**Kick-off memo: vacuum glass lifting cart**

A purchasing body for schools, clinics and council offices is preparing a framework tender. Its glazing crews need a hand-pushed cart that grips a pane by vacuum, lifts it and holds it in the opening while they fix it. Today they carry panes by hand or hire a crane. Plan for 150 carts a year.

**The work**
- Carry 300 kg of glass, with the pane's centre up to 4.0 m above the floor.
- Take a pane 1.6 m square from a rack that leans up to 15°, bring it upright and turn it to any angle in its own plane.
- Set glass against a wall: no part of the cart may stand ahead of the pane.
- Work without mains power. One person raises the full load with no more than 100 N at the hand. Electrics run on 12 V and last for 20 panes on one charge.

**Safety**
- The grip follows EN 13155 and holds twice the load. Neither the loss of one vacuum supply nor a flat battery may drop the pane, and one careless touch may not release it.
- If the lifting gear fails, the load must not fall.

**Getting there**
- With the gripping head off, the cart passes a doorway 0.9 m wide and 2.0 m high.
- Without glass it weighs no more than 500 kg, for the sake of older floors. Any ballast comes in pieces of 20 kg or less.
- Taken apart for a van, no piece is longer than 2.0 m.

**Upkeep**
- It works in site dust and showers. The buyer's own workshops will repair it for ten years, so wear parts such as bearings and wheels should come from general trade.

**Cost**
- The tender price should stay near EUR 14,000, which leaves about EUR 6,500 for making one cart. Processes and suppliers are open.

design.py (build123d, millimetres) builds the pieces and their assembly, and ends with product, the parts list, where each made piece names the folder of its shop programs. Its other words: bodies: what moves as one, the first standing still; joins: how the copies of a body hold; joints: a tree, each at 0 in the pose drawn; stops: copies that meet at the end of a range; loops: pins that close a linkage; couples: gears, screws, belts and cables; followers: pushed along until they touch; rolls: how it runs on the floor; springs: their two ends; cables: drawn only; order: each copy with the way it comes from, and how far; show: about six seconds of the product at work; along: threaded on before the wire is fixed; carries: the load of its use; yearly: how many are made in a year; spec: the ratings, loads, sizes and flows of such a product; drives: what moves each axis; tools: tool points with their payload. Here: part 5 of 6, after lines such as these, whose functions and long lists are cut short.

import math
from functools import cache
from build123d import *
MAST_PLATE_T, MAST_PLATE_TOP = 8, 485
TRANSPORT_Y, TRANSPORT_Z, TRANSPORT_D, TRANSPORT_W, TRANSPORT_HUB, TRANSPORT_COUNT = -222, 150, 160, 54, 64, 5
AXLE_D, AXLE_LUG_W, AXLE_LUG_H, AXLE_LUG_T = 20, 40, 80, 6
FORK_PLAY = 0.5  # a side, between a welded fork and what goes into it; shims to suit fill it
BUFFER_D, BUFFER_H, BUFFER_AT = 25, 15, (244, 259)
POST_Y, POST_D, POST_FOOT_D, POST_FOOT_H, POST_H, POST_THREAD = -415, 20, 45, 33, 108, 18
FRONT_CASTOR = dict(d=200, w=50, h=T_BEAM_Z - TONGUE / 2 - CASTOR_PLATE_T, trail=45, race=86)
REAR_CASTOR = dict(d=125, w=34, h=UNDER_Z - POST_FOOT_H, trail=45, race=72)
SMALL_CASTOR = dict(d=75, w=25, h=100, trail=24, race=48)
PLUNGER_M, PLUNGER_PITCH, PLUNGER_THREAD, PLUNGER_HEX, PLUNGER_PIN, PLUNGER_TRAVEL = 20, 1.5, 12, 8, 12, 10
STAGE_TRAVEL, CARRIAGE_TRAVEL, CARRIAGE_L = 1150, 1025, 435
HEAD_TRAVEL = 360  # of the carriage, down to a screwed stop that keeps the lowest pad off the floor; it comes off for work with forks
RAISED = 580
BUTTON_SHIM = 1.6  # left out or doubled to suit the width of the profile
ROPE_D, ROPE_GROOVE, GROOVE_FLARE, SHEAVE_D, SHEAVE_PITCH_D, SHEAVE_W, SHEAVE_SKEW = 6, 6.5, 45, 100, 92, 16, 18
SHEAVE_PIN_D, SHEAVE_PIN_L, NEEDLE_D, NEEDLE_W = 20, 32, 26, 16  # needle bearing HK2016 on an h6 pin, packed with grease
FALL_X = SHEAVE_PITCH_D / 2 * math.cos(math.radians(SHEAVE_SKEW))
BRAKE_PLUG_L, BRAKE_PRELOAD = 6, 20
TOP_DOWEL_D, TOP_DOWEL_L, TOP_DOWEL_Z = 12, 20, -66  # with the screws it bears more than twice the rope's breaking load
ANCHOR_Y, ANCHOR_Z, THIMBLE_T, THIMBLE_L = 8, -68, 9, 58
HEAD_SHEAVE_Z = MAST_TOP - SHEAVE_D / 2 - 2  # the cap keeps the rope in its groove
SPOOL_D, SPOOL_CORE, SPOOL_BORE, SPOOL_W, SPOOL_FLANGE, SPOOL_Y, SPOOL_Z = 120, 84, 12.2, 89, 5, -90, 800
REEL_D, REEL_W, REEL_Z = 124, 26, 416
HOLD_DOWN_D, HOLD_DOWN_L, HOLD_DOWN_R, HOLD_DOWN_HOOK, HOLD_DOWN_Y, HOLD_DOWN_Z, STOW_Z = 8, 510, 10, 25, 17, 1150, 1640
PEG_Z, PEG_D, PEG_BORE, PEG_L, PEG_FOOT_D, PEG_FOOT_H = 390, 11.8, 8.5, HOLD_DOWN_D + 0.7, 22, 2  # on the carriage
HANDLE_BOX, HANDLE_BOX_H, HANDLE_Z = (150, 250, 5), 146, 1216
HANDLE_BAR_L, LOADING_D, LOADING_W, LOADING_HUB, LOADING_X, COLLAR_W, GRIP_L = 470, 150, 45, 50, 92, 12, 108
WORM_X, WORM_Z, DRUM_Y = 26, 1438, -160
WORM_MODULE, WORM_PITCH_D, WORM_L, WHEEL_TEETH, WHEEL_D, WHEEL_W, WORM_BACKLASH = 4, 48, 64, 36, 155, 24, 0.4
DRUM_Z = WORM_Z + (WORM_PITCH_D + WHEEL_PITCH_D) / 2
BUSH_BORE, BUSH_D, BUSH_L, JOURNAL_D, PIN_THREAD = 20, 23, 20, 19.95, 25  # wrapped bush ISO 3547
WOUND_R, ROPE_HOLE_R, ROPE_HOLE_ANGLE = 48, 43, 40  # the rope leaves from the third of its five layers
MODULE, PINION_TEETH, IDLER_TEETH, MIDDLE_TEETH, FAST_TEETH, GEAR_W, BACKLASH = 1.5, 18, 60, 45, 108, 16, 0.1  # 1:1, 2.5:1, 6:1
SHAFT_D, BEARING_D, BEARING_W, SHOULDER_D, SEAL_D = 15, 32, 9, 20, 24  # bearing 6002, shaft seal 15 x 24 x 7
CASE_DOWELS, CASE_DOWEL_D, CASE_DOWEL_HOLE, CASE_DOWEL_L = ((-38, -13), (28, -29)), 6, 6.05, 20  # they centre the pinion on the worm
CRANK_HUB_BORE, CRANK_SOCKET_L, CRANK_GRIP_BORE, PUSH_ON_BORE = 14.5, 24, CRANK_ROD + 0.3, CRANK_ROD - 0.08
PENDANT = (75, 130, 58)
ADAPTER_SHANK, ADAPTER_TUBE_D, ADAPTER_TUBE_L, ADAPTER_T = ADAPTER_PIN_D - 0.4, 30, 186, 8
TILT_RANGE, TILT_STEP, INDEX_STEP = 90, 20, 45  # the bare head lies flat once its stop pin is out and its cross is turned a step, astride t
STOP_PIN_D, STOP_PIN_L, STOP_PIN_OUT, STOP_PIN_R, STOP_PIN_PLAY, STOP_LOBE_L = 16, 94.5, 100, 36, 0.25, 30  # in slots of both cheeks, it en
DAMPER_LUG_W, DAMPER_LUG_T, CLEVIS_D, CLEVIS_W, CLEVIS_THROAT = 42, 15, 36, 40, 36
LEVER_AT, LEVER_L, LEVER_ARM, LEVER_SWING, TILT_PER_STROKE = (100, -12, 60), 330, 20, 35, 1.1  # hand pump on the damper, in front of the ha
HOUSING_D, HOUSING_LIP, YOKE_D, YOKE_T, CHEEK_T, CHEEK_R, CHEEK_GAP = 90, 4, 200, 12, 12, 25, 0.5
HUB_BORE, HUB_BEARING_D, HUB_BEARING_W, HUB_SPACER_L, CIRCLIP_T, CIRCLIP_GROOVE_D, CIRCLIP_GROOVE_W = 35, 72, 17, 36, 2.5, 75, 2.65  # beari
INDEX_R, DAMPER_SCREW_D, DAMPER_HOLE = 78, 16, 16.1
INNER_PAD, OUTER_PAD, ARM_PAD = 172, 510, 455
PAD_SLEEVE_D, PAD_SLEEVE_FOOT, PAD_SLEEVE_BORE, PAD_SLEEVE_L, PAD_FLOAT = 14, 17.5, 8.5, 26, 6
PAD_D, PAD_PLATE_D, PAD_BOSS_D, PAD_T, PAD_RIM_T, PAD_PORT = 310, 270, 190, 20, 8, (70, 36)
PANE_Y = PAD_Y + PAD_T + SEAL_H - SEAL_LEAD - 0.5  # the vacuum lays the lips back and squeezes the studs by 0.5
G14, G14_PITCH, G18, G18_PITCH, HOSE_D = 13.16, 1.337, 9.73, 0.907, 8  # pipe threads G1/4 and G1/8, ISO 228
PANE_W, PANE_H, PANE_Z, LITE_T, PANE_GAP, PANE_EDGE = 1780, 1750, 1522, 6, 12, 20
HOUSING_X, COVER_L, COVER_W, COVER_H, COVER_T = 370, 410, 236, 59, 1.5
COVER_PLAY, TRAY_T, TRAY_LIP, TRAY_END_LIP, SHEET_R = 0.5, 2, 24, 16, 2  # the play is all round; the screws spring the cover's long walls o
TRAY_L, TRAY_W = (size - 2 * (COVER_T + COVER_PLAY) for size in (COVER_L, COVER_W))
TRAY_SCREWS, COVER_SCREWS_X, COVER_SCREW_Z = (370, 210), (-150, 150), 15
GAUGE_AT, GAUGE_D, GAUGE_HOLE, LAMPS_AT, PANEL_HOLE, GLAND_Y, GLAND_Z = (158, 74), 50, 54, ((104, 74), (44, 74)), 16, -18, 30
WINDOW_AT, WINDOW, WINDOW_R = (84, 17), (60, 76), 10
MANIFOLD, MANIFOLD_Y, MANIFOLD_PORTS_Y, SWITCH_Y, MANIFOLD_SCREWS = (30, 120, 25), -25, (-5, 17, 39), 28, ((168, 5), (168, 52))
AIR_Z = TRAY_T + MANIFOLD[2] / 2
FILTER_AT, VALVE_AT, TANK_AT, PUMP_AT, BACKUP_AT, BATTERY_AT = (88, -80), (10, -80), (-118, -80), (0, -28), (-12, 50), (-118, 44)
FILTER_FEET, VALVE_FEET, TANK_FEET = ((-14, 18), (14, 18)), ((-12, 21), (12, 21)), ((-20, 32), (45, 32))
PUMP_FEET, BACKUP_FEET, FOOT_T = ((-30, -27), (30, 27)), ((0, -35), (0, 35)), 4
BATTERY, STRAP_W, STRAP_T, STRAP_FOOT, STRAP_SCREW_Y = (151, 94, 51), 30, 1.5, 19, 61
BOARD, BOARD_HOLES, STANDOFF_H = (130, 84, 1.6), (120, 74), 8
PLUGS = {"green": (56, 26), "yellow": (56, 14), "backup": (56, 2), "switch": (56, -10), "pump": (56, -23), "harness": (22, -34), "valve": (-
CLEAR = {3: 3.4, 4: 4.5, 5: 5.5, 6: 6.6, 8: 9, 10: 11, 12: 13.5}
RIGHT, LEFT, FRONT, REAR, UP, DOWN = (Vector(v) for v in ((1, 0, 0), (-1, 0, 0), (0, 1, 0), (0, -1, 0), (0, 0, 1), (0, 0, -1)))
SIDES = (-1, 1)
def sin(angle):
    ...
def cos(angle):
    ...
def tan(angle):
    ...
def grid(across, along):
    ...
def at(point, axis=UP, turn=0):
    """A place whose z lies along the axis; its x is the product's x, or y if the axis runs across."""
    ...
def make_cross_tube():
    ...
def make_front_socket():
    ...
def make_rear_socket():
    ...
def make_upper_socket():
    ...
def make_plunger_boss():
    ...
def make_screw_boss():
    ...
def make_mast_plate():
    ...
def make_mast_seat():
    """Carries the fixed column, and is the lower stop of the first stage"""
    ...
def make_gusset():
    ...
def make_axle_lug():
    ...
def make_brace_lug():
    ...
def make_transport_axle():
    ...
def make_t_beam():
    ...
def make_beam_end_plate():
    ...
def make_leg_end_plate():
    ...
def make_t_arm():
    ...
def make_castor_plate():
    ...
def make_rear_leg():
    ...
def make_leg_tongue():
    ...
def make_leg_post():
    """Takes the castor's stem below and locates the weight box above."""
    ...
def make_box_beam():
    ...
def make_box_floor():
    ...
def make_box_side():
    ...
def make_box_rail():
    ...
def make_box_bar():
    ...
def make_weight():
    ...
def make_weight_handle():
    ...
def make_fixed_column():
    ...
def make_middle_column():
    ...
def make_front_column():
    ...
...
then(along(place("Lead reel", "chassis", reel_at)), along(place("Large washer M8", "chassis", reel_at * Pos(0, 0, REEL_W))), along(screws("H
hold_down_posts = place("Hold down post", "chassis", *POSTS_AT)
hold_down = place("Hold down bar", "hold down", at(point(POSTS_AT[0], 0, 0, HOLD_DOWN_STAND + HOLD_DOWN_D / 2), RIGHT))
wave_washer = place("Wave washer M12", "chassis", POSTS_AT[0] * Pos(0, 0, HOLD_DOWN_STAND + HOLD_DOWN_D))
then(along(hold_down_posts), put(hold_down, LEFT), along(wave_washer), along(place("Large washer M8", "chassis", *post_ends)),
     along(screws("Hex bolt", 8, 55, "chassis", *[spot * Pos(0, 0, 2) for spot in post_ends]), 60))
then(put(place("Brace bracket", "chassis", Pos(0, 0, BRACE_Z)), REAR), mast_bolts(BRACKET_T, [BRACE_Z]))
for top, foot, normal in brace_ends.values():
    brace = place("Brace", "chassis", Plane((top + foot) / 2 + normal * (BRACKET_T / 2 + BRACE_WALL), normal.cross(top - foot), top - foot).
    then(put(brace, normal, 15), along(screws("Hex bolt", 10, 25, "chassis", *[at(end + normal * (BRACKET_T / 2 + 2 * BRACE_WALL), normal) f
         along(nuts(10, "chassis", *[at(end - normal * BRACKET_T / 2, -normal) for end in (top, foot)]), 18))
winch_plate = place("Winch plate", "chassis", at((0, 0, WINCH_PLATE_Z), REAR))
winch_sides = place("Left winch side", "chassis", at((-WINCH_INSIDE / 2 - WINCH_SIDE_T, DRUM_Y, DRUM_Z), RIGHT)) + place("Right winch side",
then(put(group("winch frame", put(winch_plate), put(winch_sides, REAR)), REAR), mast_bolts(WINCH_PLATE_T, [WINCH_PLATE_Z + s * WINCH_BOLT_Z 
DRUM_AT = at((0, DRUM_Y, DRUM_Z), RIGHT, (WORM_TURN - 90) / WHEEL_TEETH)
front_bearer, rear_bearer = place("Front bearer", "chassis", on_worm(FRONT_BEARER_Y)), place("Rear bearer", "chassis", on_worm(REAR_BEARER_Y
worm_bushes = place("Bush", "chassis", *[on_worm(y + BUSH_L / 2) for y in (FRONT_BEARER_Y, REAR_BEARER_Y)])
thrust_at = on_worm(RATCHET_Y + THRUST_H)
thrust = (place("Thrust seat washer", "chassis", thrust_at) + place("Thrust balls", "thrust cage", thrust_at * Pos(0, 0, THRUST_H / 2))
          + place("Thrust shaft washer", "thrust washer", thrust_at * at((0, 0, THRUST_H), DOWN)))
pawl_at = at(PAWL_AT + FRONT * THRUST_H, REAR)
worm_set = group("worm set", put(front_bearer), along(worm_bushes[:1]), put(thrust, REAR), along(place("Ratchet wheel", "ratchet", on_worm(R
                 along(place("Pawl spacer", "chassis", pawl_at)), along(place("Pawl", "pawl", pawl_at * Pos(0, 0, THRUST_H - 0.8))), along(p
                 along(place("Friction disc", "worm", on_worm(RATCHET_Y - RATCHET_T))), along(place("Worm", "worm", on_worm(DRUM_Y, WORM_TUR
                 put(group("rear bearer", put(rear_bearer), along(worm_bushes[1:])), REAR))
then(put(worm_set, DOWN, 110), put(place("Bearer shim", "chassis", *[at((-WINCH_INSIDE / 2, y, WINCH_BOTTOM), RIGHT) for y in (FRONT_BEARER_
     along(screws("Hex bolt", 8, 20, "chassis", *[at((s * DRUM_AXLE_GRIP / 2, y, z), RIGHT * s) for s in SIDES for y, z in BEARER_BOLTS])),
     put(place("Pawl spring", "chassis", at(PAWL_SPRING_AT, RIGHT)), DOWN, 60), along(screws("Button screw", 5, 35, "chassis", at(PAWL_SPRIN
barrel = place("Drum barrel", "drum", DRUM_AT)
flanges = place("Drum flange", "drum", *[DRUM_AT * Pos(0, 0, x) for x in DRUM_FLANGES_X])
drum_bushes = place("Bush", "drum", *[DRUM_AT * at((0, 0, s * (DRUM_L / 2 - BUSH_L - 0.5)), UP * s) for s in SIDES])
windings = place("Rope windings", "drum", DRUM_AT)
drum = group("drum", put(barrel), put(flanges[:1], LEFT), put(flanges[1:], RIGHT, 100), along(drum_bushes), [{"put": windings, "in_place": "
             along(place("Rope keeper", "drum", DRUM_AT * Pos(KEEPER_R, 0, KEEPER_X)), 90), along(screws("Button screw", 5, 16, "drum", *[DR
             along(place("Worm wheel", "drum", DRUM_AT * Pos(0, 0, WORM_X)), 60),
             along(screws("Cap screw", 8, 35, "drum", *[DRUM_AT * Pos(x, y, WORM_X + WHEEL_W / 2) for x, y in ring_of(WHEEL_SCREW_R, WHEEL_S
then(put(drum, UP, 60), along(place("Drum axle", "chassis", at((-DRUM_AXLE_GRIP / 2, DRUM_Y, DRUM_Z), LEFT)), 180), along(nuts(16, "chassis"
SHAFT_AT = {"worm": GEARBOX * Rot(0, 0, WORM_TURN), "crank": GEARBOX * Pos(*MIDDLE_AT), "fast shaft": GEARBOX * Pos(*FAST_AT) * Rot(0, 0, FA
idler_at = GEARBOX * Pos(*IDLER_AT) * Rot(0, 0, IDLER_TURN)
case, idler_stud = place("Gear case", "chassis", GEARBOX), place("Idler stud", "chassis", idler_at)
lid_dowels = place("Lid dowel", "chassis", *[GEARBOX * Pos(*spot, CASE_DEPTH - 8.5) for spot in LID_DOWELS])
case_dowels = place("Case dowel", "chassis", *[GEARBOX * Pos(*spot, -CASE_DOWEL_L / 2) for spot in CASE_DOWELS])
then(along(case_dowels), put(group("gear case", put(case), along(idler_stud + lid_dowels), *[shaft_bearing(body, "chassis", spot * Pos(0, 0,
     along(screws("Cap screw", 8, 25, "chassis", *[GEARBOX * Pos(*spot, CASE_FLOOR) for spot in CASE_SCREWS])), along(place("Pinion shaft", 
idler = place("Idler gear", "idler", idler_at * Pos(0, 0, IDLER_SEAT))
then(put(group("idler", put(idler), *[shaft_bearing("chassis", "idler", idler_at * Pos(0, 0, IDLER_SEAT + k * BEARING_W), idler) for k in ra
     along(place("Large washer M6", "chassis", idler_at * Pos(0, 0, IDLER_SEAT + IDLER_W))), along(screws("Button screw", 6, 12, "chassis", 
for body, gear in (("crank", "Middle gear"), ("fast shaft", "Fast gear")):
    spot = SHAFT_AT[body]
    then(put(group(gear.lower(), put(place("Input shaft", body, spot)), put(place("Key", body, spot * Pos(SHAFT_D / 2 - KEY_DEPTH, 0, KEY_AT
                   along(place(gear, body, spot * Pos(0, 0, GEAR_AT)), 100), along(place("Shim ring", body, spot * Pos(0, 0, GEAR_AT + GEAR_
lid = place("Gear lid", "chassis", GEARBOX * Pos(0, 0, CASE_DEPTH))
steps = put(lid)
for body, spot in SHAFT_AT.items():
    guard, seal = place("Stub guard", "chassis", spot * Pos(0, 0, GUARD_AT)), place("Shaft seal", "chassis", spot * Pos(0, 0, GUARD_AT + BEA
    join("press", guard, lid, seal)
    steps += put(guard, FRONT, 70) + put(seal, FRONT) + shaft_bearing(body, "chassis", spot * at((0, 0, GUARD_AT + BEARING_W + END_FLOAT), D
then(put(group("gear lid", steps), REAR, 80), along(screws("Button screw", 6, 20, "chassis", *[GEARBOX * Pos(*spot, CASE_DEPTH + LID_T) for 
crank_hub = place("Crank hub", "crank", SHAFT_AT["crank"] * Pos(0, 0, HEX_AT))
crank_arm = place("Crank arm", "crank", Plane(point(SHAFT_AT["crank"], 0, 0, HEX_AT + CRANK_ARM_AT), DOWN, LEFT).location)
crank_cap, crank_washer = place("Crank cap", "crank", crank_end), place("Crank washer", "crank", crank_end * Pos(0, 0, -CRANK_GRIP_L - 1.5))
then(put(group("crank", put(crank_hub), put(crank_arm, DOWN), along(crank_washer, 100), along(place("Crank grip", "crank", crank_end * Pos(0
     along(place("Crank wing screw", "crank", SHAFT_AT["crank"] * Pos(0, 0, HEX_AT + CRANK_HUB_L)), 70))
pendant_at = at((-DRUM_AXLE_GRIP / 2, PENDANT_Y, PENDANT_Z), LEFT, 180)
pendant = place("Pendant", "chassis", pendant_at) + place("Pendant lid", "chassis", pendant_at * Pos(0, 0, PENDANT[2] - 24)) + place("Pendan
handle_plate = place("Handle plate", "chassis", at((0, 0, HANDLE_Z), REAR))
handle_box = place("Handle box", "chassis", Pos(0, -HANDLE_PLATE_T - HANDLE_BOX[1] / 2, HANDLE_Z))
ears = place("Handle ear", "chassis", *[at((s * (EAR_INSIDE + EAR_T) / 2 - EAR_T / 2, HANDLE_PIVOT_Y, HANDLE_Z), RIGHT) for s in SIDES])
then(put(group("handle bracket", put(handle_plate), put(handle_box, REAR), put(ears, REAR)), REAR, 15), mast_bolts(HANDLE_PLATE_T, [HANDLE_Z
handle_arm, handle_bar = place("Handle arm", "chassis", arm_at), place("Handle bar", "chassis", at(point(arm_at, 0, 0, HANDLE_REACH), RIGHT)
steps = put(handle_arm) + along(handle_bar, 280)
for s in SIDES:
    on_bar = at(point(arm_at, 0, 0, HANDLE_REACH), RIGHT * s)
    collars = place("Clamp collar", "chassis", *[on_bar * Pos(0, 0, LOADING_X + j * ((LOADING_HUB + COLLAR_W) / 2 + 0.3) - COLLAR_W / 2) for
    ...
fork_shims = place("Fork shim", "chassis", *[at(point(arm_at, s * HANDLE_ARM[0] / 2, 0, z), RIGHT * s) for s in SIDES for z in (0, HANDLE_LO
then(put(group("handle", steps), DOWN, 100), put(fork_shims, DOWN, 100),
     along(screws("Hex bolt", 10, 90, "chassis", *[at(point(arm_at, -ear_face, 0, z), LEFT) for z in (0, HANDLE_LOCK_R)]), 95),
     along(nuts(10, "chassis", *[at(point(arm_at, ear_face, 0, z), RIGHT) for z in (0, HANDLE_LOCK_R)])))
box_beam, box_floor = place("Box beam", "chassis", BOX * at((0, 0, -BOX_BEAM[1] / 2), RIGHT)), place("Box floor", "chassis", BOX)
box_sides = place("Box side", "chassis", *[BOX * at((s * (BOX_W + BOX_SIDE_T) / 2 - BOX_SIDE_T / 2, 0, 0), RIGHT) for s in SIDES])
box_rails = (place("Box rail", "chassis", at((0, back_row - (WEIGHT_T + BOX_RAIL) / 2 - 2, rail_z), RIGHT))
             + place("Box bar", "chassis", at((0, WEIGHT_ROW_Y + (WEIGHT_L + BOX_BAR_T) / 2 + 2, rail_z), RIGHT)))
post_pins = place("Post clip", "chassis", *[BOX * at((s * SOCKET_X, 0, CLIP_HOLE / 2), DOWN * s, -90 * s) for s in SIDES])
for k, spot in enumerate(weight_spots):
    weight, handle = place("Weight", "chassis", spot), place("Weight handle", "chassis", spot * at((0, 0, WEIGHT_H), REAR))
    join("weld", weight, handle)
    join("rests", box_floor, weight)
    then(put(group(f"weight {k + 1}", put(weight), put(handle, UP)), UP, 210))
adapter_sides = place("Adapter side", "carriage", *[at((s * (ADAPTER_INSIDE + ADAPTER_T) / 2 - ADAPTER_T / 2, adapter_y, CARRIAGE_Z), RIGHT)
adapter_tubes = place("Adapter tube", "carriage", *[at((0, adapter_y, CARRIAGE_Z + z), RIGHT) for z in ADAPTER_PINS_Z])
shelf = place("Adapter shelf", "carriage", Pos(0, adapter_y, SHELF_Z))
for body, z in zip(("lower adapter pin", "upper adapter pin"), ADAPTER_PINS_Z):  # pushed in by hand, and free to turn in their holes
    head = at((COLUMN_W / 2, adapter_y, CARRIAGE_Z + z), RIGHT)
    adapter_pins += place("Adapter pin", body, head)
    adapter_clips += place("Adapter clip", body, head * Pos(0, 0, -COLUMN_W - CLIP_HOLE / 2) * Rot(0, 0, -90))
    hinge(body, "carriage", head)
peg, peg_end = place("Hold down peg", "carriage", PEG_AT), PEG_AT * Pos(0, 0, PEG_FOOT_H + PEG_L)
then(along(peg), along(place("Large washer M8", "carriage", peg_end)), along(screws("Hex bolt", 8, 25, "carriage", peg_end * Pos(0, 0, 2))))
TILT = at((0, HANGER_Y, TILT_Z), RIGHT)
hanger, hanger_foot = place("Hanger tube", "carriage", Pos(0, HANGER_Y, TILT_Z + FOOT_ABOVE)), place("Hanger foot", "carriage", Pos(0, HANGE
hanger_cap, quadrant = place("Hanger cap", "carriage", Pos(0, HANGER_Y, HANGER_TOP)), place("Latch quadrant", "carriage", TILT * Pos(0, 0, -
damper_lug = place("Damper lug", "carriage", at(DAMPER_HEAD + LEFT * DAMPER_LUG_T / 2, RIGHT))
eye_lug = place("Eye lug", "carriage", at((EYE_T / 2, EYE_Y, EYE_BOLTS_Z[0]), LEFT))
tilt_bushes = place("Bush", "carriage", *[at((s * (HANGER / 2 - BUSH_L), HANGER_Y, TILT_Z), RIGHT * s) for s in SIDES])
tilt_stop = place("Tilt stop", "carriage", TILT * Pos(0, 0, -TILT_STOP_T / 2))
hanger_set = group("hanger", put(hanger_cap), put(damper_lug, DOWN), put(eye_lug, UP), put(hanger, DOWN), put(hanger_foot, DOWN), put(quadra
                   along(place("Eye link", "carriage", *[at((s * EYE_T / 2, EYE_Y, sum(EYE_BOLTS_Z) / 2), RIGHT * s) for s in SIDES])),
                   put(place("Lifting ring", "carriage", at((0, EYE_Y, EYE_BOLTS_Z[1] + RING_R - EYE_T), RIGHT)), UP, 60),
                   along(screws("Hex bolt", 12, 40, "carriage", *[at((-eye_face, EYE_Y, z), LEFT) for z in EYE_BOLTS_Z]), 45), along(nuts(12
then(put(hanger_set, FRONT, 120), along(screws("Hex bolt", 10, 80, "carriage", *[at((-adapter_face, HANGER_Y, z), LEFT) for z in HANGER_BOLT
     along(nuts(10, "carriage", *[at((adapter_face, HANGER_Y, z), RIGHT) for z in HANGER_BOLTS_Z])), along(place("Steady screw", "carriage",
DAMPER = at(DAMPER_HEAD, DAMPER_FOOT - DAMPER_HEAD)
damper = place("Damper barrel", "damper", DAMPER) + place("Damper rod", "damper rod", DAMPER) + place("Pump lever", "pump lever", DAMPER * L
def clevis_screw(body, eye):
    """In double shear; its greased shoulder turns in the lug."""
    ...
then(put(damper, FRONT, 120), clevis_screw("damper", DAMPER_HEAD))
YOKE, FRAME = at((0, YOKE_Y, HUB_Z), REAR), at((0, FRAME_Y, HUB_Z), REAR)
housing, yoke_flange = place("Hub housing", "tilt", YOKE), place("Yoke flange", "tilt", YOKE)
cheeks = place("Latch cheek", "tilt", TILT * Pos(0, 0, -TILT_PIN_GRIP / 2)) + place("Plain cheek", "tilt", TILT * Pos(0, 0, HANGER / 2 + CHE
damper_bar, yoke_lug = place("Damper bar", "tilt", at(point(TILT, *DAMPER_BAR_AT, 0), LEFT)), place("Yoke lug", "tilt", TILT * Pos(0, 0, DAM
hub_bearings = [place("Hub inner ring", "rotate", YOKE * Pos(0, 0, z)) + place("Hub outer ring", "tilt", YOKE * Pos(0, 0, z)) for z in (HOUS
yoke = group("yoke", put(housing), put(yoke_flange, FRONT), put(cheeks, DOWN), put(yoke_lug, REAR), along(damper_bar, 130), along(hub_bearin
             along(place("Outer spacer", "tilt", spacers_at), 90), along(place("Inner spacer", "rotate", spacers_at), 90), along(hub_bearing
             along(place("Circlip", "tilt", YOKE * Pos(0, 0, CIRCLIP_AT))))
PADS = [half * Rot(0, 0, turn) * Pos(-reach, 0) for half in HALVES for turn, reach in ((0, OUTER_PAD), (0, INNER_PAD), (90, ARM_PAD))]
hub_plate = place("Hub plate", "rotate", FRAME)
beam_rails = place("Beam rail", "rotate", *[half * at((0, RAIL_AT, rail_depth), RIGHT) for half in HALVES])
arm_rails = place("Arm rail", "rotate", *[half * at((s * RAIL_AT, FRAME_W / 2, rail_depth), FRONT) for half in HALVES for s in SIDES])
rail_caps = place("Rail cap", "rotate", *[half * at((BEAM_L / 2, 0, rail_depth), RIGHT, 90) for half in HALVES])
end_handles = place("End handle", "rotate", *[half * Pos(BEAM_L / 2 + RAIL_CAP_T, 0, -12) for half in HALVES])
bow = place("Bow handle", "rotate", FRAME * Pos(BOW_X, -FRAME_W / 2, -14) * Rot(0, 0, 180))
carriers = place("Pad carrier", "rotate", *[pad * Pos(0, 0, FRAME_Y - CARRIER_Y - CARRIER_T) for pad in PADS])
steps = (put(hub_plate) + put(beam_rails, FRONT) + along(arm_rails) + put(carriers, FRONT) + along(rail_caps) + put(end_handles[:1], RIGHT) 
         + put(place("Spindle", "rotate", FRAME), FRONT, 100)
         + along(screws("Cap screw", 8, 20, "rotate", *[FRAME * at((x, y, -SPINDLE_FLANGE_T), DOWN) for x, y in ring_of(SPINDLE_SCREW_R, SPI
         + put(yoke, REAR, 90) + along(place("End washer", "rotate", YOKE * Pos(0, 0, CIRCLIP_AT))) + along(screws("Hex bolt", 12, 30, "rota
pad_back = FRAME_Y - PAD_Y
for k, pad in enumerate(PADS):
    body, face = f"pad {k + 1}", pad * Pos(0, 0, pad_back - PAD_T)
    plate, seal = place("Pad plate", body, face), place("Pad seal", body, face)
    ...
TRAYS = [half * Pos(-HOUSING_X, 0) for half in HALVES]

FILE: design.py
def on_tray(tray, piece, centre, offsets):
    return along(place(piece, "rotate", tray * Pos(*centre, TRAY_T))) + along(screws("Button screw", 4, 8, "rotate", *[tray * Pos(*spot, TRAY_T + FOOT_T) for spot in feet(centre, offsets)]))


for tray, side, panel in zip(TRAYS, ("left", "right"), (("Green lamp", "Yellow lamp", "Cable gland"), ("Main switch", "Sounder", "Charging socket"))):
    pan, rivet_nuts = place("Tray", "rotate", tray), place("Rivet nut", "rotate", *[tray * Pos(x, y) for x, y in grid(*TRAY_SCREWS)])
    tray_nuts = place("Tray nut", "rotate", *[tray * at((x, y, 0), DOWN) for x, y in UNIT_SCREWS + feet(BATTERY_AT, STRAP_SCREWS if side == "right" else [])],
                      *[tray * at((x, s * (TRAY_W / 2 - TRAY_T), COVER_SCREW_Z), REAR * s) for x in COVER_SCREWS_X for s in SIDES])
    standoffs = place("Standoff", "rotate", *[tray * Pos(x, y) for x, y in feet(BATTERY_AT, grid(*BOARD_HOLES) if side == "left" else [])])
    grommet = place("Window grommet", "rotate", tray * Pos(*WINDOW_AT))
    join("snap", pan, grommet)
    join("press", pan, tray_nuts, standoffs)  # clinched
    join_pairs("crimp", rivet_nuts, 2 * (beam_rails[::-1] if side == "left" else beam_rails))
    steps += along(rivet_nuts) + put(group(f"{side} tray", put(pan), along(tray_nuts, 10), along(standoffs, 15, -1), along(grommet, 10)), REAR)
    steps += along(screws("Button screw", 5, 16, "rotate", *[tray * Pos(x, y, TRAY_T) for x, y in grid(*TRAY_SCREWS)]))
    manifold_at, top = tray * Pos(GAUGE_AT[0], MANIFOLD_Y, AIR_Z), TRAY_T + MANIFOLD[2]
    steps += put(group(f"{side} manifold", put(place("Manifold", "rotate", manifold_at)), along(place("Outlet fitting", "rotate", manifold_at * at((0, 0, 0), REAR))),
                       along(place("Port fitting", "rotate", *[manifold_at * at((-MANIFOLD[0] / 2, y - MANIFOLD_Y, 0), LEFT) for y in MANIFOLD_PORTS_Y]))), REAR)
    steps += along(screws("Cap screw", 4, 30, "rotate", *[tray * Pos(*spot, top) for spot in MANIFOLD_SCREWS]))
    steps += along(place("Vacuum switch", "rotate", tray * Pos(GAUGE_AT[0], SWITCH_Y, top)))
    gauge = place("Gauge", "rotate", tray * Pos(*GAUGE_AT, top)) + place("Gauge dial", "rotate", tray * Pos(*GAUGE_AT, top))
    join("crimp", gauge, gauge[1:])
    steps += along(gauge)
    for unit in (("Filter", FILTER_AT, FILTER_FEET), ("Release valve", VALVE_AT, VALVE_FEET), ("Reservoir", TANK_AT, TANK_FEET), ("Vacuum pump", PUMP_AT, PUMP_FEET)):
        steps += on_tray(tray, *unit)
    steps += along(place("Check valve", "rotate", tray * at((PUMP_AT[0] - PUMP_PORT, PUMP_AT[1], TRAY_T + TANK_OUTLET[2]), LEFT)), 10)
    floor = tray * Pos(*BATTERY_AT, TRAY_T)
    if side == "left":
        steps += along(place("Control board", "rotate", floor * Pos(0, 0, STANDOFF_H)))
        steps += along(screws("Button screw", 3, 6, "rotate", *[floor * Pos(x, y, STANDOFF_H + BOARD[2]) for x, y in grid(*BOARD_HOLES)])) + on_tray(tray, "Alarm battery", BACKUP_AT, BACKUP_FEET)
    else:
        steps += along(place("Battery", "rotate", floor)) + along(place("Battery strap", "rotate", floor), 60)
        steps += along(screws("Button screw", 4, 6, "rotate", *[floor * Pos(x, y, STRAP_T) for x, y in STRAP_SCREWS])) + on_tray(tray, "Junction block", BACKUP_AT, BACKUP_FEET)
    seats = [tray * Pos(*spot, COVER_H) for spot in LAMPS_AT] + [tray * at((-COVER_L / 2, GLAND_Y, GLAND_Z), LEFT)]
    cover, gauge_grommet = place("Cover", "rotate", tray * at((0, 0, COVER_H), DOWN)), place("Gauge grommet", "rotate", tray * Pos(*GAUGE_AT, COVER_H - COVER_T))
    join("snap", cover, gauge_grommet)
    steps += put(group(f"{side} cover", put(cover), along(gauge_grommet, 10), along([place(piece, "rotate", seat)[0] for piece, seat in zip(panel, seats)]),
                       along(place("Panel nut", "rotate", *[seat * at((0, 0, -COVER_T), DOWN) for seat in seats]))), REAR, 70)
    steps += along(screws("Button screw", 4, 6, "rotate", *[tray * at((x, s * COVER_W / 2, COVER_SCREW_Z), FRONT * s) for x in COVER_SCREWS_X for s in SIDES]), 10)
then(put(group("head", steps), FRONT, 150), along(place("Tilt pin", "tilt", TILT * at((0, 0, -TILT_PIN_GRIP / 2), DOWN)), 110), along(nuts(16, "tilt", TILT * Pos(0, 0, TILT_PIN_GRIP / 2))))

# Latches, damper, stop pin and the pane
for latch, seat in (("tilt latch", TILT * at((*latch_at(0), -TILT_PIN_GRIP / 2), DOWN)), ("rotation latch", YOKE * Pos(INDEX_R, 0, YOKE_T))):
    parts = place("Latch plunger body", "tilt", seat) + place("Latch plunger pin", latch, seat)
    slide(latch, "tilt", seat, [0, PLUNGER_TRAVEL], holds_by=parts)
    then(along(parts, 30))
stop_pin_at = TILT * Pos(0, STOP_PIN_R, TILT_PIN_GRIP / 2)
slide("stop pin", "carriage", stop_pin_at, [0, STOP_PIN_OUT], comes_out=True)
then(clevis_screw("damper rod", DAMPER_FOOT), along(place("Stop pin", "stop pin", stop_pin_at), STOP_PIN_OUT))
PANE = at((0, PANE_Y, PANE_Z), FRONT)
pane = place("Glass lite", "pane", PANE, PANE * Pos(0, 0, LITE_T + PANE_GAP)) + place("Pane edge", "pane", PANE * Pos(0, 0, LITE_T + PANE_GAP / 2))
then(along(pane))


# Joints. One rope lifts all four stages, the carriage first and then the columns from the front; the self-locking worm and its load brake hold them.

WINCH = ["Worm wheel-1", "Worm-1"]
SPANS = ([0, STAGE_TRAVEL], [0, STAGE_TRAVEL], [-RAISED, STAGE_TRAVEL - RAISED], [-HEAD_TRAVEL, 0])
CRANK_PER_MM = math.degrees(-1 / WOUND_R) * WHEEL_TEETH * PINION_TEETH / MIDDLE_TEETH
for k, span in enumerate(SPANS, 1):  # each stage hangs on the rope; the pawl holds it only through friction disc, worm and drum
    slide(STAGES[k], STAGES[k - 1], STAGE_AT[k], span, holds_by=["Pawl-1", "Ratchet wheel-1"])
    stops += [{"joint": STAGES[k], "at": span[0], "between": foot_blocks[k] + (head_stop if STAGES[k] == "carriage" else stop_plates[k - 1])},
              {"joint": STAGES[k], "at": span[1], "between": brakes[k] + stop_pads[k - 1]}]
# Friction takes the ratchet and its thrust bearing round with the worm when lifting, and slips when lowering; they have no couples
for body, spot in (*SHAFT_AT.items(), ("idler", idler_at), ("ratchet", thrust_at), ("thrust cage", thrust_at), ("thrust washer", thrust_at), ("drum", DRUM_AT)):
    hinge(body, "chassis", spot)
hinge("pawl", "chassis", pawl_at, range=[-1, 12])
springs.append({"copy": "Pawl spring-1", "from": ["chassis", list(PAWL_SPRING_AT)], "to": ["pawl", list(PAWL_SPRING_AT + RIGHT * PAWL_SPRING[2])]})
# With the columns down and the carriage a little under its top, the hold-down's hook passes over the peg and its shank comes to lie on it
HOOK_DROP = 70
to_peg = Vector(PEG_AT.position.Y - HOLD_DOWN_Y, PEG_AT.position.Z - RAISED - HOOK_DROP - HOLD_DOWN_Z)
HOOK_SWING = math.degrees(math.atan2(to_peg.X, to_peg.Y) - math.asin((HOLD_DOWN_R + (HOLD_DOWN_D + PEG_D) / 2) / to_peg.length))
hinge("hold down", "chassis", POSTS_AT[0], range=[0, HOOK_SWING], after={"crank": -RAISED * CRANK_PER_MM, "carriage": -HOOK_DROP}, holds_by=wave_washer + hold_down)
stops += [{"joint": "hold down", "at": 0, "between": hold_down + hold_down_posts[1:]}, {"joint": "hold down", "at": HOOK_SWING, "between": hold_down + peg}]
# The load tilts the head only while the throttle is open, and the hand pump brings it back: at 300 kg the cylinder pulls 13.8 kN at 280 bar,
# for 74 N on the lever and 1.1 degrees a stroke. Part of a stroke takes the load off the latch, which then pulls freely.
# The stop pin keeps a pane off the mast. It is drawn out only to lay the bare head flat, or when the head hangs from a crane by its ring.
ASTRIDE = {"stop pin": STOP_PIN_OUT, "tilt latch": PLUNGER_TRAVEL, "rotation latch": PLUNGER_TRAVEL, "rotate": -INDEX_STEP}
hinge("tilt", "carriage", at(TILT.position, LEFT), range=[0, TILT_RANGE], after=ASTRIDE, holds_by=["Latch plunger pin-1", *quadrant])
hinge("rotate", "tilt", FRAME, after={"rotation latch": PLUNGER_TRAVEL}, holds_by=["Latch plunger pin-2", *hub_plate])  # the pendant's lead allows half a turn each way
for k, pad in enumerate(PADS, 1):
    slide(f"pad {k}", "rotate", pad, [0, PAD_FLOAT])
hinge("damper", "carriage", at(DAMPER_HEAD, RIGHT))
slide("damper rod", "damper", DAMPER, [-10, 140])
hinge("pump lever", "damper", DAMPER * LEVER * at((0, 0, 0), FRONT), range=[0, LEVER_SWING], holds_by="hand")
slide("pane", "rotate", PANE, [0, 1400], loose=True)  # vacuum holds it, 4.3 kN a pad, until the release valves vent
stops += [{"joint": "tilt", "at": 0, "between": housing + hanger}, {"joint": "tilt", "at": TILT_RANGE, "between": damper_bar + tilt_stop}]
couples = [
    {"follows": "idler", "drive": "crank", "ratio": -MIDDLE_TEETH / IDLER_TEETH, "between": ["Idler gear-1", "Middle gear-1"]},
    {"follows": "worm", "drive": "idler", "ratio": -IDLER_TEETH / PINION_TEETH, "between": ["Pinion shaft-1", "Idler gear-1"]},
    {"follows": "fast shaft", "drive": "idler", "ratio": -IDLER_TEETH / FAST_TEETH, "between": ["Fast gear-1", "Idler gear-1"]},
    {"follows": "drum", "drive": "worm", "ratio": 1 / WHEEL_TEETH, "between": WINCH},
    {"follows": "front column", "drive": "drum", "ratio": math.radians(-WOUND_R), "cable": True},  # the same rope moves the other stages in their turn
]


# Rope, hoses and leads

cables = []


def cable(d, finish, *runs):
    cables.append({"d": d, "finish": finish, "through": sum(runs, [])})


def station(body, spot, way, frame=Location()):
    here = point(frame, *spot)
    return [[body, list(here), list((point(frame, *(Vector(spot) + Vector(way))) - here).normalized())]]


def run(body, frame, radius, *corners):
    """Stations along straight lengths that are joined by bends of one radius."""
    corners = [Vector(corner) for corner in corners]
    ways = [(b - a).normalized() for a, b in zip(corners, corners[1:])]
    stations = station(body, corners[0], ways[0], frame)
    for corner, before, after in zip(corners[1:], ways, ways[1:]):
        reach = radius * tan(before.get_angle(after) / 2)
        stations += station(body, corner - before * reach, before, frame) + station(body, corner + after * reach, after, frame)
    return stations + station(body, corners[-1], ways[-1], frame)


def coiled(stations, tail=60):
    """Stations of a helix, four to a turn, wound round the curve through the stations given; its ends run straight."""
    axis = Edge.make_spline([Vector(spot) for _, spot, _ in stations], [Vector(way) for *_, way in stations])
    count, radial, turns = 4 * round((axis.length - 2 * tail) / COIL_PITCH), RIGHT, []
    for k, share in enumerate((tail + (axis.length - 2 * tail) * k / count) / axis.length for k in range(count + 1)):
        way = axis % share
        radial = way.cross(radial).normalized()
        turns += station(stations[0 if 3 * k < count else -1][0], axis @ share + radial * COIL_R, way.cross(radial) * 2 * math.pi * COIL_R + way * COIL_PITCH)
    return stations[:1] + turns + stations[-1:]


def wrap(body, frame, *angles):
    """Stations round a sheave that lies in the frame's XZ plane."""
    return sum([station(body, Vector(cos(a), 0, sin(a)) * SHEAVE_PITCH_D / 2, (-sin(a), 0, cos(a)), frame) for a in angles], [])


# The rope: drum, head sheave, under and over each moving column, under the carriage, and up to its anchor.
# A draw wire, laid round each sheave as it goes into its block, pulls the rope's plain end through; a new rope is drawn in by the old one.
to_head = Vector(-DRUM_Y, HEAD_SHEAVE_Z - DRUM_Z)
rise = math.degrees(math.atan2(to_head.Y, to_head.X) + math.asin((WOUND_R + SHEAVE_PITCH_D / 2) / to_head.length))
cable(ROPE_D, ZINC, station("drum", (-FALL_X, DRUM_Y + WOUND_R * sin(rise), DRUM_Z - WOUND_R * cos(rise)), (0, cos(rise), sin(rise))),
      wrap("chassis", Pos(-FALL_X, 0, HEAD_SHEAVE_Z) * Rot(0, 0, -90), 90 - rise, 75, 130, 180),
      *[wrap(body, frame, *[a + outward(sense) for a in (0, 60, 120, 180)]) for body, frame, sense in rope_sheaves],
      station("front column", (0, -THIMBLE_L, THIMBLE_T / 2), FRONT, anchor))

# The valve stays where it was last sent. In release it leaves the pads open to the air and shuts the reservoir, whose vacuum gives the next pane its first gulp.
HOSE, HOSE_BEND = "#1f6fd0 plastic", 3 * HOSE_D
port_x, elbow_z, line_y = GAUGE_AT[0] - MANIFOLD[0] / 2 - 4, pad_back + 14, FILTER_AT[1]
inner_port, arm_port, outer_port = MANIFOLD_PORTS_Y
arm_x, across_x, tank_x, pump_z = HOUSING_X - PAD_PORT[1], HOUSING_X + INNER_PAD - PAD_PORT[0], TANK_AT[0] + TANK_OUTLET[0], TRAY_T + TANK_OUTLET[2]
for tray, fed in zip(TRAYS, ((1, 5, 3), (4, 2, 6))):
    for k, (radius, *corners) in enumerate((
            (40, (port_x, outer_port, AIR_Z), (100, outer_port, AIR_Z), (50, PAD_PORT[1], elbow_z), (HOUSING_X - OUTER_PAD + PAD_PORT[0], PAD_PORT[1], elbow_z)),
            (HOSE_BEND, (port_x, inner_port, AIR_Z), (84, inner_port, AIR_Z), (84, -14, -40), (300, -PAD_PORT[1], elbow_z), (across_x, -PAD_PORT[1], elbow_z)),
            (60, (port_x, arm_port, AIR_Z), (100, arm_port, AIR_Z), (30, 22, -46), (-50, -20, -46), (-40, -190, -46), (70, -245, -25), (235, -203, 7), (320, -212, 7),
             (385, -275, -10), (arm_x, -335, elbow_z), (arm_x, PAD_PORT[0] - ARM_PAD, elbow_z)),
            (HOSE_BEND, (GAUGE_AT[0], MANIFOLD_Y - 4, AIR_Z), (GAUGE_AT[0], line_y, AIR_Z), (FILTER_AT[0] + FILTER_PORT - 12, line_y, AIR_Z)),
            (HOSE_BEND, (FILTER_AT[0] - FILTER_PORT + 12, line_y, AIR_Z), (VALVE_AT[0] + VALVE_PORT - 12, line_y, AIR_Z)),
            (HOSE_BEND, (VALVE_AT[0] - VALVE_PORT + 12, line_y, AIR_Z), (TANK_AT[0] + TANK_PORT - 9, line_y, AIR_Z)),
            (HOSE_BEND, (tank_x, line_y + TANK_OUTLET[1] - 5, pump_z), (tank_x, PUMP_AT[1], pump_z), (PUMP_AT[0] - PUMP_PORT - CHECK_VALVE_L + 12, PUMP_AT[1], pump_z)))):
        hose = run("rotate", tray, radius, *corners)
        if k < len(fed):
            hose[-1][0] = f"pad {fed[k]}"
        cable(HOSE_D, HOSE, hose)

# Leads in the housings have two cores, those of the valves four
WIRE_D, HARNESS_D, LEAD_D, COIL_R, COIL_PITCH = 3, 8, 5, 10, 10
PLUG_Z, JUNCTION_Z, LAMP_Z, SWITCH_Z = TRAY_T + STANDOFF_H + BOARD[2] + 1, TRAY_T + 26, COVER_H - 26, 44
plug = {name: (BATTERY_AT[0] + x, BATTERY_AT[1] + y) for name, (x, y) in PLUGS.items()}
junction_x, terminal_x = BACKUP_AT[0] + 15, BATTERY_AT[0] + BATTERY[0] / 2 + 6


def from_plug(name, height):
    return (*plug[name], PLUG_Z), (*plug[name], height)


to_lamp = [((*spot, 16), (*spot, LAMP_Z)) for spot in LAMPS_AT]
to_switch = ((90, SWITCH_Y, SWITCH_Z), (GAUGE_AT[0] - 9, SWITCH_Y, SWITCH_Z))
to_pump = ((42, 14, pump_z), (42, PUMP_AT[1] + 19, pump_z))

LEFT_WIRES = (
    (*from_plug("green", 34), (5, 72, 34), (40, 92, 16), *to_lamp[0]),
    (*from_plug("yellow", 30), (6, 58, 30), (24, 66, 16), *to_lamp[1]),
    (*from_plug("backup", 36), (BACKUP_AT[0], plug["backup"][1], 36), (BACKUP_AT[0], plug["backup"][1], TRAY_T + 22)),
    (*from_plug("switch", SWITCH_Z), *to_switch),
    (*from_plug("pump", 34), (10, 24, 34), *to_pump),
    (*from_plug("valve", 44), (-110, -55, 44), (-32, -55, 44), (-22, line_y, 44), (VALVE_AT[0] - 14, line_y, 44)))
RIGHT_WIRES = (
    *[((terminal_x, BATTERY_AT[1] + y, TRAY_T + 40.5), (-20, BATTERY_AT[1] + y - 6, TRAY_T + 40.5), (-20, BATTERY_AT[1] + y - 6, JUNCTION_Z)) for y in (20, 36)],
    ((junction_x, 64, 16), (80, 64, 16), *to_lamp[0]),
    ((junction_x, 74, 16), *to_lamp[1]),
    ((junction_x, 52, 22), (45, 52, 22), *to_switch),
    ((junction_x, 40, 22), (42, 40, 22), *to_pump),
    ((-1, 25, JUNCTION_Z), (-1, 25, 38), (6, 8, 38), (8, -14, 50), (10, -50, 50), (VALVE_AT[0], line_y + 11, 44)),
    ((20 - COVER_L / 2, GLAND_Y, GLAND_Z), (-172, GLAND_Y, GLAND_Z), (-145, -12, 54), (-23, -12, 54), (-23, 25, 54), (-23, 25, JUNCTION_Z)))
for tray, wires in zip(TRAYS, (LEFT_WIRES, RIGHT_WIRES)):
    for corners in wires:
        cable(WIRE_D, "black rubber", run("rotate", tray, 3 * WIRE_D, *corners))
through_window = ((64, 6, 52.5), (64, 6, -40), (HOUSING_X - 30, 0, -40))
cable(HARNESS_D, "black rubber", run("rotate", TRAYS[0], 3 * HARNESS_D, *from_plug("harness", 52.5), *through_window),
      run("rotate", TRAYS[1], 3 * HARNESS_D, *reversed(through_window), (*BACKUP_AT, 52.5), (*BACKUP_AT, JUNCTION_Z)))

# The pendant's coiled lead stretches to four times its length
coil_start, coil_end = (-COVER_L / 2 - 42, GLAND_Y - 20, GLAND_Z), (0, -PENDANT[1] / 2 - 24, 20)
cable(LEAD_D, "#b9bcbf rubber", run("rotate", TRAYS[0], 3 * LEAD_D, *from_plug("pendant", 34), (-176, GLAND_Y, GLAND_Z), (coil_start[0], GLAND_Y, GLAND_Z), coil_start))
cable(LEAD_D, "#b9bcbf rubber", coiled(station("rotate", coil_start, REAR, TRAYS[0]) + station("rotate", (-212, -160, GLAND_Z + 5), (0.35, -1, 0.1), TRAYS[0])
                                       + station("chassis", (-320, 130, 800), (0.38, -0.92, -0.1)) + station("chassis", (-218, -50, 900), (0.35, -0.5, 0.8))
                                       + station("chassis", coil_end, FRONT, pendant_at)))

# Cords of the reel and the spool that take up the lead's slack, parked on the handle bracket
under_handle = HANDLE_Z - HANDLE_BOX_H / 2
cable(3, "grey rubber", run("chassis", Location(), 0, (REEL_D / 2 - 7, -MAST_PLATE_T - 18, REEL_Z), (HANDLE_BOX[0] / 2 - 2, -120, under_handle)))
cable(3, "grey rubber", run("chassis", Location(), 0, (-20, SPOOL_Y - SPOOL_CORE / 2 - 1.5, SPOOL_Z), (2 - HANDLE_BOX[0] / 2, -180, under_handle)))


def copies(name, piece):
    return [spot * piece for spot in places[name]]


if __name__ == "__main__":
    assembly = Compound(children=[
        places["Cross tube"][0] * make_cross_tube(),  # Cross tube-1
        *copies("Front socket", make_front_socket()),  # Front socket
        *copies("Rear socket", make_rear_socket()),  # Rear socket
        *copies("Upper socket", make_upper_socket()),  # Upper socket
        places["Mast plate"][0] * make_mast_plate(),  # Mast plate-1
        places["Mast seat"][0] * make_mast_seat(),  # Mast seat-1
        *copies("Gusset", make_gusset()),  # Gusset
        *copies("Axle lug", make_axle_lug()),  # Axle lug
        *copies("Plunger boss", make_plunger_boss()),  # Plunger boss
        *copies("Screw boss", make_screw_boss()),  # Screw boss
        *copies("Brace lug", make_brace_lug()),  # Brace lug
        *copies("Buffer", dome(BUFFER_D, BUFFER_H)),  # Buffer
        *copies("Small castor top", castor_stem(**SMALL_CASTOR)),  # Small castor top
        *copies("Small castor fork", castor_fork(**SMALL_CASTOR)),  # Small castor fork
        *copies("Small castor centre", castor_centre(**SMALL_CASTOR, guarded=True)),  # Small castor centre
        *copies("Small castor tyre", tyre(SMALL_CASTOR["d"], SMALL_CASTOR["w"])),  # Small castor tyre
        places["T beam"][0] * make_t_beam(),  # T beam-1
        *copies("T arm", make_t_arm()),  # T arm
        *copies("Castor plate", make_castor_plate()),  # Castor plate
        *copies("Beam end plate", make_beam_end_plate()),  # Beam end plate
        *copies("Front castor top", make_castor_top()),  # Front castor top
        *copies("Front castor fork", make_front_castor_fork()),  # Front castor fork
        *copies("Front castor centre", castor_centre(**FRONT_CASTOR)),  # Front castor centre
        *copies("Front castor tyre", tyre(FRONT_CASTOR["d"], FRONT_CASTOR["w"])),  # Front castor tyre
        *copies("Hex bolt M10x30", hex_bolt(10, 30)),  # Hex bolt M10x30
        *copies("Lock nut M10", lock_nut(10)),  # Lock nut M10
        *copies("Leg wing screw", wing_screw(12, 45, dog=6)),  # Leg wing screw
        *copies("Rear leg", make_rear_leg()),  # Rear leg
        *copies("Leg tongue", make_leg_tongue()),  # Leg tongue
        *copies("Leg post", make_leg_post()),  # Leg post
        *copies("Leg end plate", make_leg_end_plate()),  # Leg end plate
        *copies("Rear castor top", castor_stem(**REAR_CASTOR)),  # Rear castor top
        *copies("Rear castor fork", castor_fork(**REAR_CASTOR)),  # Rear castor fork
        *copies("Rear castor centre", castor_centre(**REAR_CASTOR, guarded=True)),  # Rear castor centre
        *copies("Rear castor tyre", tyre(REAR_CASTOR["d"], REAR_CASTOR["w"])),  # Rear castor tyre
        *copies("Leg plunger body", plunger_body()),  # Leg plunger body
        *copies("Leg plunger pin", plunger_pin()),  # Leg plunger pin
        places["Fixed column"][0] * make_fixed_column(),  # Fixed column-1
        *copies("Clinch nut", make_clinch_nut()),  # Clinch nut
        *copies("Rocker", make_rocker()),  # Rocker
        *copies("Rocker pivot", make_rocker_pivot()),  # Rocker pivot
        *copies("Guide roller", make_guide_roller()),  # Guide roller
        *copies("Roller stud", make_roller_stud()),  # Roller stud
        *copies("Wear button", make_wear_button()),  # Wear button
        *copies("Washer M8", sleeve(8.4, 16, BUTTON_SHIM)),  # Washer M8
        *copies("Pivot nut", make_pivot_nut()),  # Pivot nut
        *copies("Stop block", make_stop_block()),  # Stop block
        *copies("Stop pad", make_stop_pad()),  # Stop pad
        *copies("Button screw M8x20", button_screw(8, 20)),  # Button screw M8x20
        *copies("Middle column", make_middle_column()),  # Middle column
        *copies("Brake roller", make_brake_roller()),  # Brake roller
        *copies("Brake cheek", make_brake_cheek()),  # Brake cheek
        *copies("Brake ramp", make_brake_ramp()),  # Brake ramp
        *copies("Brake spring", make_brake_spring()),  # Brake spring
        *copies("Button screw M4x6", button_screw(4, 6)),  # Button screw M4x6
        *copies("Countersunk screw M3x8", countersunk_screw(3, 8)),  # Countersunk screw M3x8
        *copies("Set screw M5x6", set_screw(5, BRAKE_PLUG_L)),  # Set screw M5x6
        *copies("Button screw M8x16", button_screw(8, 16)),  # Button screw M8x16
        *copies("Foot block", make_foot_block()),  # Foot block
        *copies("Top block", make_top_block()),  # Top block
        *copies("Shear dowel", dowel(TOP_DOWEL_D, TOP_DOWEL_L, 1.2)),  # Shear dowel
        *copies("Sheave", make_sheave()),  # Sheave
        *copies("Needle bearing", sleeve(SHEAVE_PIN_D + 0.04, NEEDLE_D, NEEDLE_W)),  # Needle bearing
        *copies("Sheave pin", dowel(SHEAVE_PIN_D, SHEAVE_PIN_L)),  # Sheave pin
        places["Front column"][0] * make_front_column(),  # Front column-1
        places["Thimble"][0] * make_thimble(),  # Thimble-1
        places["Hex bolt M12x25"][0] * hex_bolt(12, 25),  # Hex bolt M12x25-1
        places["Carriage"][0] * make_carriage(),  # Carriage-1
        places["Carriage block"][0] * make_carriage_block(),  # Carriage block-1
        *copies("Stop plate", make_stop_plate()),  # Stop plate
        *copies("Button screw M6x20", button_screw(6, 20)),  # Button screw M6x20
        *copies("Hex bolt M8x20", hex_bolt(8, 20)),  # Hex bolt M8x20
        places["Transport axle"][0] * make_transport_axle(),  # Transport axle-1
        *copies("Transport wheel centre", wheel_centre(0.8 * TRANSPORT_D, TRANSPORT_W, TRANSPORT_HUB, AXLE_D + 0.3)),  # Transport wheel centre
        *copies("Transport wheel tyre", tyre(TRANSPORT_D, TRANSPORT_W)),  # Transport wheel tyre
        *copies("Hex bolt M10x25", hex_bolt(10, 25)),  # Hex bolt M10x25
        places["Mast cap"][0] * make_mast_cap(),  # Mast cap-1
        *copies("Cap cheek", make_cap_cheek()),  # Cap cheek
        *copies("Cap ear", make_cap_ear()),  # Cap ear
        places["Cap tab"][0] * make_cap_tab(),  # Cap tab-1
        places["Carry bar"][0] * make_carry_bar(),  # Carry bar-1
        *copies("Rack bar", make_rack_bar()),  # Rack bar
        *copies("Rack arm", make_rack_arm()),  # Rack arm
        *copies("Rack sleeve", make_rack_sleeve()),  # Rack sleeve
        *copies("Button screw M6x30", button_screw(6, 30)),  # Button screw M6x30
        *copies("Lock nut M6", lock_nut(6)),  # Lock nut M6
        *copies("Canister clip", make_canister_clip()),  # Canister clip
        places["Canister"][0] * make_canister(),  # Canister-1
        places["Canister cap"][0] * make_canister_cap(),  # Canister cap-1
        *copies("Hex bolt M8x35", hex_bolt(8, 35)),  # Hex bolt M8x35
        places["Spool arm"][0] * make_spool_arm(),  # Spool arm-1
        places["Spool"][0] * make_spool(),  # Spool-1
        places["Spool screw"][0] * shoulder_screw(12, SPOOL_W + 1),  # Spool screw-1
        places["Lead reel"][0] * make_lead_reel(),  # Lead reel-1
        *copies("Large washer M8", sleeve(8.4, 24, 2)),  # Large washer M8
        places["Hold down bar"][0] * make_hold_down_bar(),  # Hold down bar-1
        *copies("Hold down post", make_hold_down_post()),  # Hold down post
        places["Hold down peg"][0] * make_hold_down_peg(),  # Hold down peg-1
        places["Wave washer M12"][0] * sleeve(13, 24, 0.5),  # Wave washer M12-1
        *copies("Hex bolt M8x55", hex_bolt(8, 55)),  # Hex bolt M8x55
        places["Hex bolt M8x25"][0] * hex_bolt(8, 25),  # Hex bolt M8x25-1
        places["Brace bracket"][0] * make_brace_bracket(),  # Brace bracket-1
        *copies("Brace", make_brace()),  # Brace
        places["Winch plate"][0] * make_winch_plate(),  # Winch plate-1
        places["Left winch side"][0] * make_left_winch_side(),  # Left winch side-1
        places["Right winch side"][0] * make_right_winch_side(),  # Right winch side-1
        places["Front bearer"][0] * make_front_bearer(),  # Front bearer-1
        places["Rear bearer"][0] * make_rear_bearer(),  # Rear bearer-1
        *copies("Bearer shim", make_bearer_shim()),  # Bearer shim
        *copies("Bush", sleeve(BUSH_BORE, BUSH_D, BUSH_L)),  # Bush
        places["Thrust seat washer"][0] * thrust_washer(21, THRUST_D),  # Thrust seat washer-1
        places["Thrust balls"][0] * make_thrust_balls(),  # Thrust balls-1
        places["Thrust shaft washer"][0] * thrust_washer(BUSH_BORE, THRUST_D - 0.2),  # Thrust shaft washer-1
        places["Ratchet wheel"][0] * make_ratchet_wheel(),  # Ratchet wheel-1
        places["Pawl spacer"][0] * sleeve(8.2, 14, 9),  # Pawl spacer-1
        places["Pawl"][0] * make_pawl(),  # Pawl-1
        places["Pawl screw"][0] * shoulder_screw(8, 20),  # Pawl screw-1
        places["Friction disc"][0] * make_friction_disc(),  # Friction disc-1
        places["Worm"][0] * make_worm(),  # Worm-1
        places["Pawl spring"][0] * make_pawl_spring(),  # Pawl spring-1
        places["Button screw M5x35"][0] * button_screw(5, 35),  # Button screw M5x35-1
        places["Drum barrel"][0] * make_drum_barrel(),  # Drum barrel-1
        *copies("Drum flange", make_drum_flange()),  # Drum flange
        places["Rope windings"][0] * make_rope_windings(),  # Rope windings-1
        places["Rope keeper"][0] * make_rope_keeper(),  # Rope keeper-1

        *copies("Button screw M5x16", button_screw(5, 16)),  # Button screw M5x16
        places["Worm wheel"][0] * make_worm_wheel(),  # Worm wheel-1
        *copies("Cap screw M8x35", cap_screw(8, 35)),  # Cap screw M8x35
        places["Drum axle"][0] * make_drum_axle(),  # Drum axle-1
        *copies("Lock nut M16", lock_nut(16)),  # Lock nut M16
        places["Gear case"][0] * make_gear_case(),  # Gear case-1
        places["Idler stud"][0] * make_idler_stud(),  # Idler stud-1
        *copies("Lid dowel", dowel(5, 16)),  # Lid dowel
        *copies("Case dowel", dowel(CASE_DOWEL_D, CASE_DOWEL_L, 0.6)),  # Case dowel
        *copies("Shaft inner ring", inner_ring(SHAFT_D, 20.4, BEARING_D, BEARING_W)),  # Shaft inner ring
        *copies("Shaft outer ring", outer_ring(SHAFT_D, 20.4, BEARING_D, BEARING_W)),  # Shaft outer ring
        *copies("Cap screw M8x25", cap_screw(8, 25)),  # Cap screw M8x25
        places["Pinion shaft"][0] * make_pinion_shaft(),  # Pinion shaft-1
        places["Idler gear"][0] * make_idler_gear(),  # Idler gear-1
        places["Large washer M6"][0] * sleeve(6.4, 18, 1.6),  # Large washer M6-1
        places["Button screw M6x12"][0] * button_screw(6, 12),  # Button screw M6x12-1
        *copies("Input shaft", make_input_shaft()),  # Input shaft
        *copies("Key", make_key()),  # Key
        places["Middle gear"][0] * make_middle_gear(),  # Middle gear-1
        *copies("Shim ring", sleeve(SHAFT_D, 20, 2)),  # Shim ring
        *copies("Fork shim", sleeve(CLEAR[10], 17, FORK_PLAY)),  # Fork shim
        places["Fast gear"][0] * make_fast_gear(),  # Fast gear-1
        places["Gear lid"][0] * make_gear_lid(),  # Gear lid-1
        *copies("Stub guard", make_stub_guard()),  # Stub guard
        *copies("Shaft seal", sleeve(SHAFT_D, SEAL_D, 7)),  # Shaft seal
        places["Crank hub"][0] * make_crank_hub(),  # Crank hub-1
        places["Crank arm"][0] * make_crank_arm(),  # Crank arm-1
        places["Crank cap"][0] * make_crank_cap(),  # Crank cap-1
        places["Crank washer"][0] * sleeve(PUSH_ON_BORE, 22, 1),  # Crank washer-1
        places["Crank grip"][0] * make_crank_grip(),  # Crank grip-1
        places["Crank wing screw"][0] * wing_screw(6, 65),  # Crank wing screw-1
        places["Pendant"][0] * make_pendant(),  # Pendant-1
        places["Pendant lid"][0] * make_pendant_lid(),  # Pendant lid-1
        places["Pendant button"][0] * dome(30, 12),  # Pendant button-1
        places["Handle plate"][0] * make_handle_plate(),  # Handle plate-1
        places["Handle box"][0] * make_handle_box(),  # Handle box-1
        *copies("Handle ear", make_handle_ear()),  # Handle ear
        places["Handle arm"][0] * make_handle_arm(),  # Handle arm-1
        places["Handle bar"][0] * make_handle_bar(),  # Handle bar-1
        *copies("Clamp collar", make_clamp_collar()),  # Clamp collar
        *copies("Handle grip", make_handle_grip()),  # Handle grip
        *copies("Loading wheel centre", wheel_centre(0.8 * LOADING_D, LOADING_W, LOADING_HUB, AXLE_D + 0.3)),  # Loading wheel centre
        *copies("Loading wheel tyre", tyre(LOADING_D, LOADING_W)),  # Loading wheel tyre
        *copies("Hex bolt M10x90", hex_bolt(10, 90)),  # Hex bolt M10x90
        places["Box beam"][0] * make_box_beam(),  # Box beam-1
        places["Box floor"][0] * make_box_floor(),  # Box floor-1
        *copies("Box side", make_box_side()),  # Box side
        places["Box rail"][0] * make_box_rail(),  # Box rail-1
        places["Box bar"][0] * make_box_bar(),  # Box bar-1
        *copies("Post clip", r_clip(POST_D)),  # Post clip
        *copies("Weight", make_weight()),  # Weight
        *copies("Weight handle", make_weight_handle()),  # Weight handle
        *copies("Adapter side", make_adapter_side()),  # Adapter side
        *copies("Adapter tube", make_adapter_tube()),  # Adapter tube
        places["Adapter shelf"][0] * make_adapter_shelf(),  # Adapter shelf-1
        *copies("Adapter pin", make_adapter_pin()),  # Adapter pin
        *copies("Adapter clip", r_clip(ADAPTER_SHANK)),  # Adapter clip
        places["Hanger tube"][0] * make_hanger_tube(),  # Hanger tube-1
        places["Hanger foot"][0] * make_hanger_foot(),  # Hanger foot-1
        places["Hanger cap"][0] * make_hanger_cap(),  # Hanger cap-1
        places["Latch quadrant"][0] * make_latch_quadrant(),  # Latch quadrant-1
        *copies("Damper lug", make_damper_lug()),  # Damper lug
        places["Eye lug"][0] * make_eye_lug(),  # Eye lug-1
        places["Tilt stop"][0] * make_tilt_stop(),  # Tilt stop-1
        *copies("Eye link", make_eye_link()),  # Eye link
        places["Lifting ring"][0] * make_lifting_ring(),  # Lifting ring-1
        *copies("Hex bolt M12x40", hex_bolt(12, 40)),  # Hex bolt M12x40
        *copies("Lock nut M12", lock_nut(12)),  # Lock nut M12
        *copies("Hex bolt M10x80", hex_bolt(10, 80)),  # Hex bolt M10x80
        places["Steady screw"][0] * wing_screw(8, 25),  # Steady screw-1
        places["Damper barrel"][0] * make_damper_barrel(),  # Damper barrel-1
        places["Damper rod"][0] * make_damper_rod(),  # Damper rod-1
        places["Pump lever"][0] * make_pump_lever(),  # Pump lever-1
        *copies("Damper screw", shoulder_screw(DAMPER_SCREW_D, CLEVIS_W)),  # Damper screw
        places["Hub housing"][0] * make_hub_housing(),  # Hub housing-1
        places["Yoke flange"][0] * make_yoke_flange(),  # Yoke flange-1
        places["Latch cheek"][0] * make_latch_cheek(),  # Latch cheek-1
        places["Plain cheek"][0] * make_plain_cheek(),  # Plain cheek-1
        places["Damper bar"][0] * make_damper_bar(),  # Damper bar-1
        places["Yoke lug"][0] * make_yoke_lug(),  # Yoke lug-1
        places["Stop pin"][0] * make_stop_pin(),  # Stop pin-1
        *copies("Hub inner ring", inner_ring(HUB_BORE, 47, HUB_BEARING_D, HUB_BEARING_W)),  # Hub inner ring
        *copies("Hub outer ring", outer_ring(HUB_BORE, 47, HUB_BEARING_D, HUB_BEARING_W)),  # Hub outer ring
        places["Outer spacer"][0] * make_outer_spacer(),  # Outer spacer-1
        places["Inner spacer"][0] * make_inner_spacer(),  # Inner spacer-1
        places["Circlip"][0] * make_circlip(),  # Circlip-1
        places["Hub plate"][0] * make_hub_plate(),  # Hub plate-1
        *copies("Beam rail", make_beam_rail()),  # Beam rail
        *copies("Arm rail", make_arm_rail()),  # Arm rail
        *copies("Rail cap", make_rail_cap()),  # Rail cap
        *copies("End handle", make_end_handle()),  # End handle
        places["Bow handle"][0] * make_bow_handle(),  # Bow handle-1
        *copies("Pad carrier", make_pad_carrier()),  # Pad carrier
        places["Spindle"][0] * make_spindle(),  # Spindle-1
        *copies("Cap screw M8x20", cap_screw(8, 20)),  # Cap screw M8x20
        places["End washer"][0] * make_end_washer(),  # End washer-1
        places["Hex bolt M12x30"][0] * hex_bolt(12, 30),  # Hex bolt M12x30-1
        *copies("Pad plate", make_pad_plate()),  # Pad plate
        *copies("Pad seal", make_pad_seal()),  # Pad seal
        *copies("Pad elbow", make_pad_elbow()),  # Pad elbow
        *copies("Pad spring", make_pad_spring()),  # Pad spring
        *copies("Pad sleeve", make_pad_sleeve()),  # Pad sleeve
        *copies("Button screw M8x40", button_screw(8, 40)),  # Button screw M8x40
        *copies("Tray", make_tray()),  # Tray
        *copies("Rivet nut", make_rivet_nut()),  # Rivet nut
        *copies("Tray nut", make_tray_nut()),  # Tray nut
        *copies("Standoff", make_standoff()),  # Standoff
        *copies("Window grommet", make_window_grommet()),  # Window grommet
        *copies("Manifold", make_manifold()),  # Manifold
        *copies("Outlet fitting", push_in_fitting(G14)),  # Outlet fitting
        *copies("Port fitting", push_in_fitting(G18)),  # Port fitting
        *copies("Cap screw M4x30", cap_screw(4, 30)),  # Cap screw M4x30
        *copies("Vacuum switch", make_vacuum_switch()),  # Vacuum switch
        *copies("Gauge", make_gauge()),  # Gauge
        *copies("Gauge dial", make_gauge_dial()),  # Gauge dial
        *copies("Filter", make_filter()),  # Filter
        *copies("Button screw M4x8", button_screw(4, 8)),  # Button screw M4x8
        *copies("Release valve", make_release_valve()),  # Release valve
        *copies("Reservoir", make_reservoir()),  # Reservoir
        *copies("Vacuum pump", make_vacuum_pump()),  # Vacuum pump
        *copies("Check valve", make_check_valve()),  # Check valve
        places["Control board"][0] * make_control_board(),  # Control board-1
        *copies("Button screw M3x6", button_screw(3, 6)),  # Button screw M3x6
        places["Alarm battery"][0] * small_box(22),  # Alarm battery-1
        *copies("Cover", make_cover()),  # Cover
        *copies("Gauge grommet", make_gauge_grommet()),  # Gauge grommet
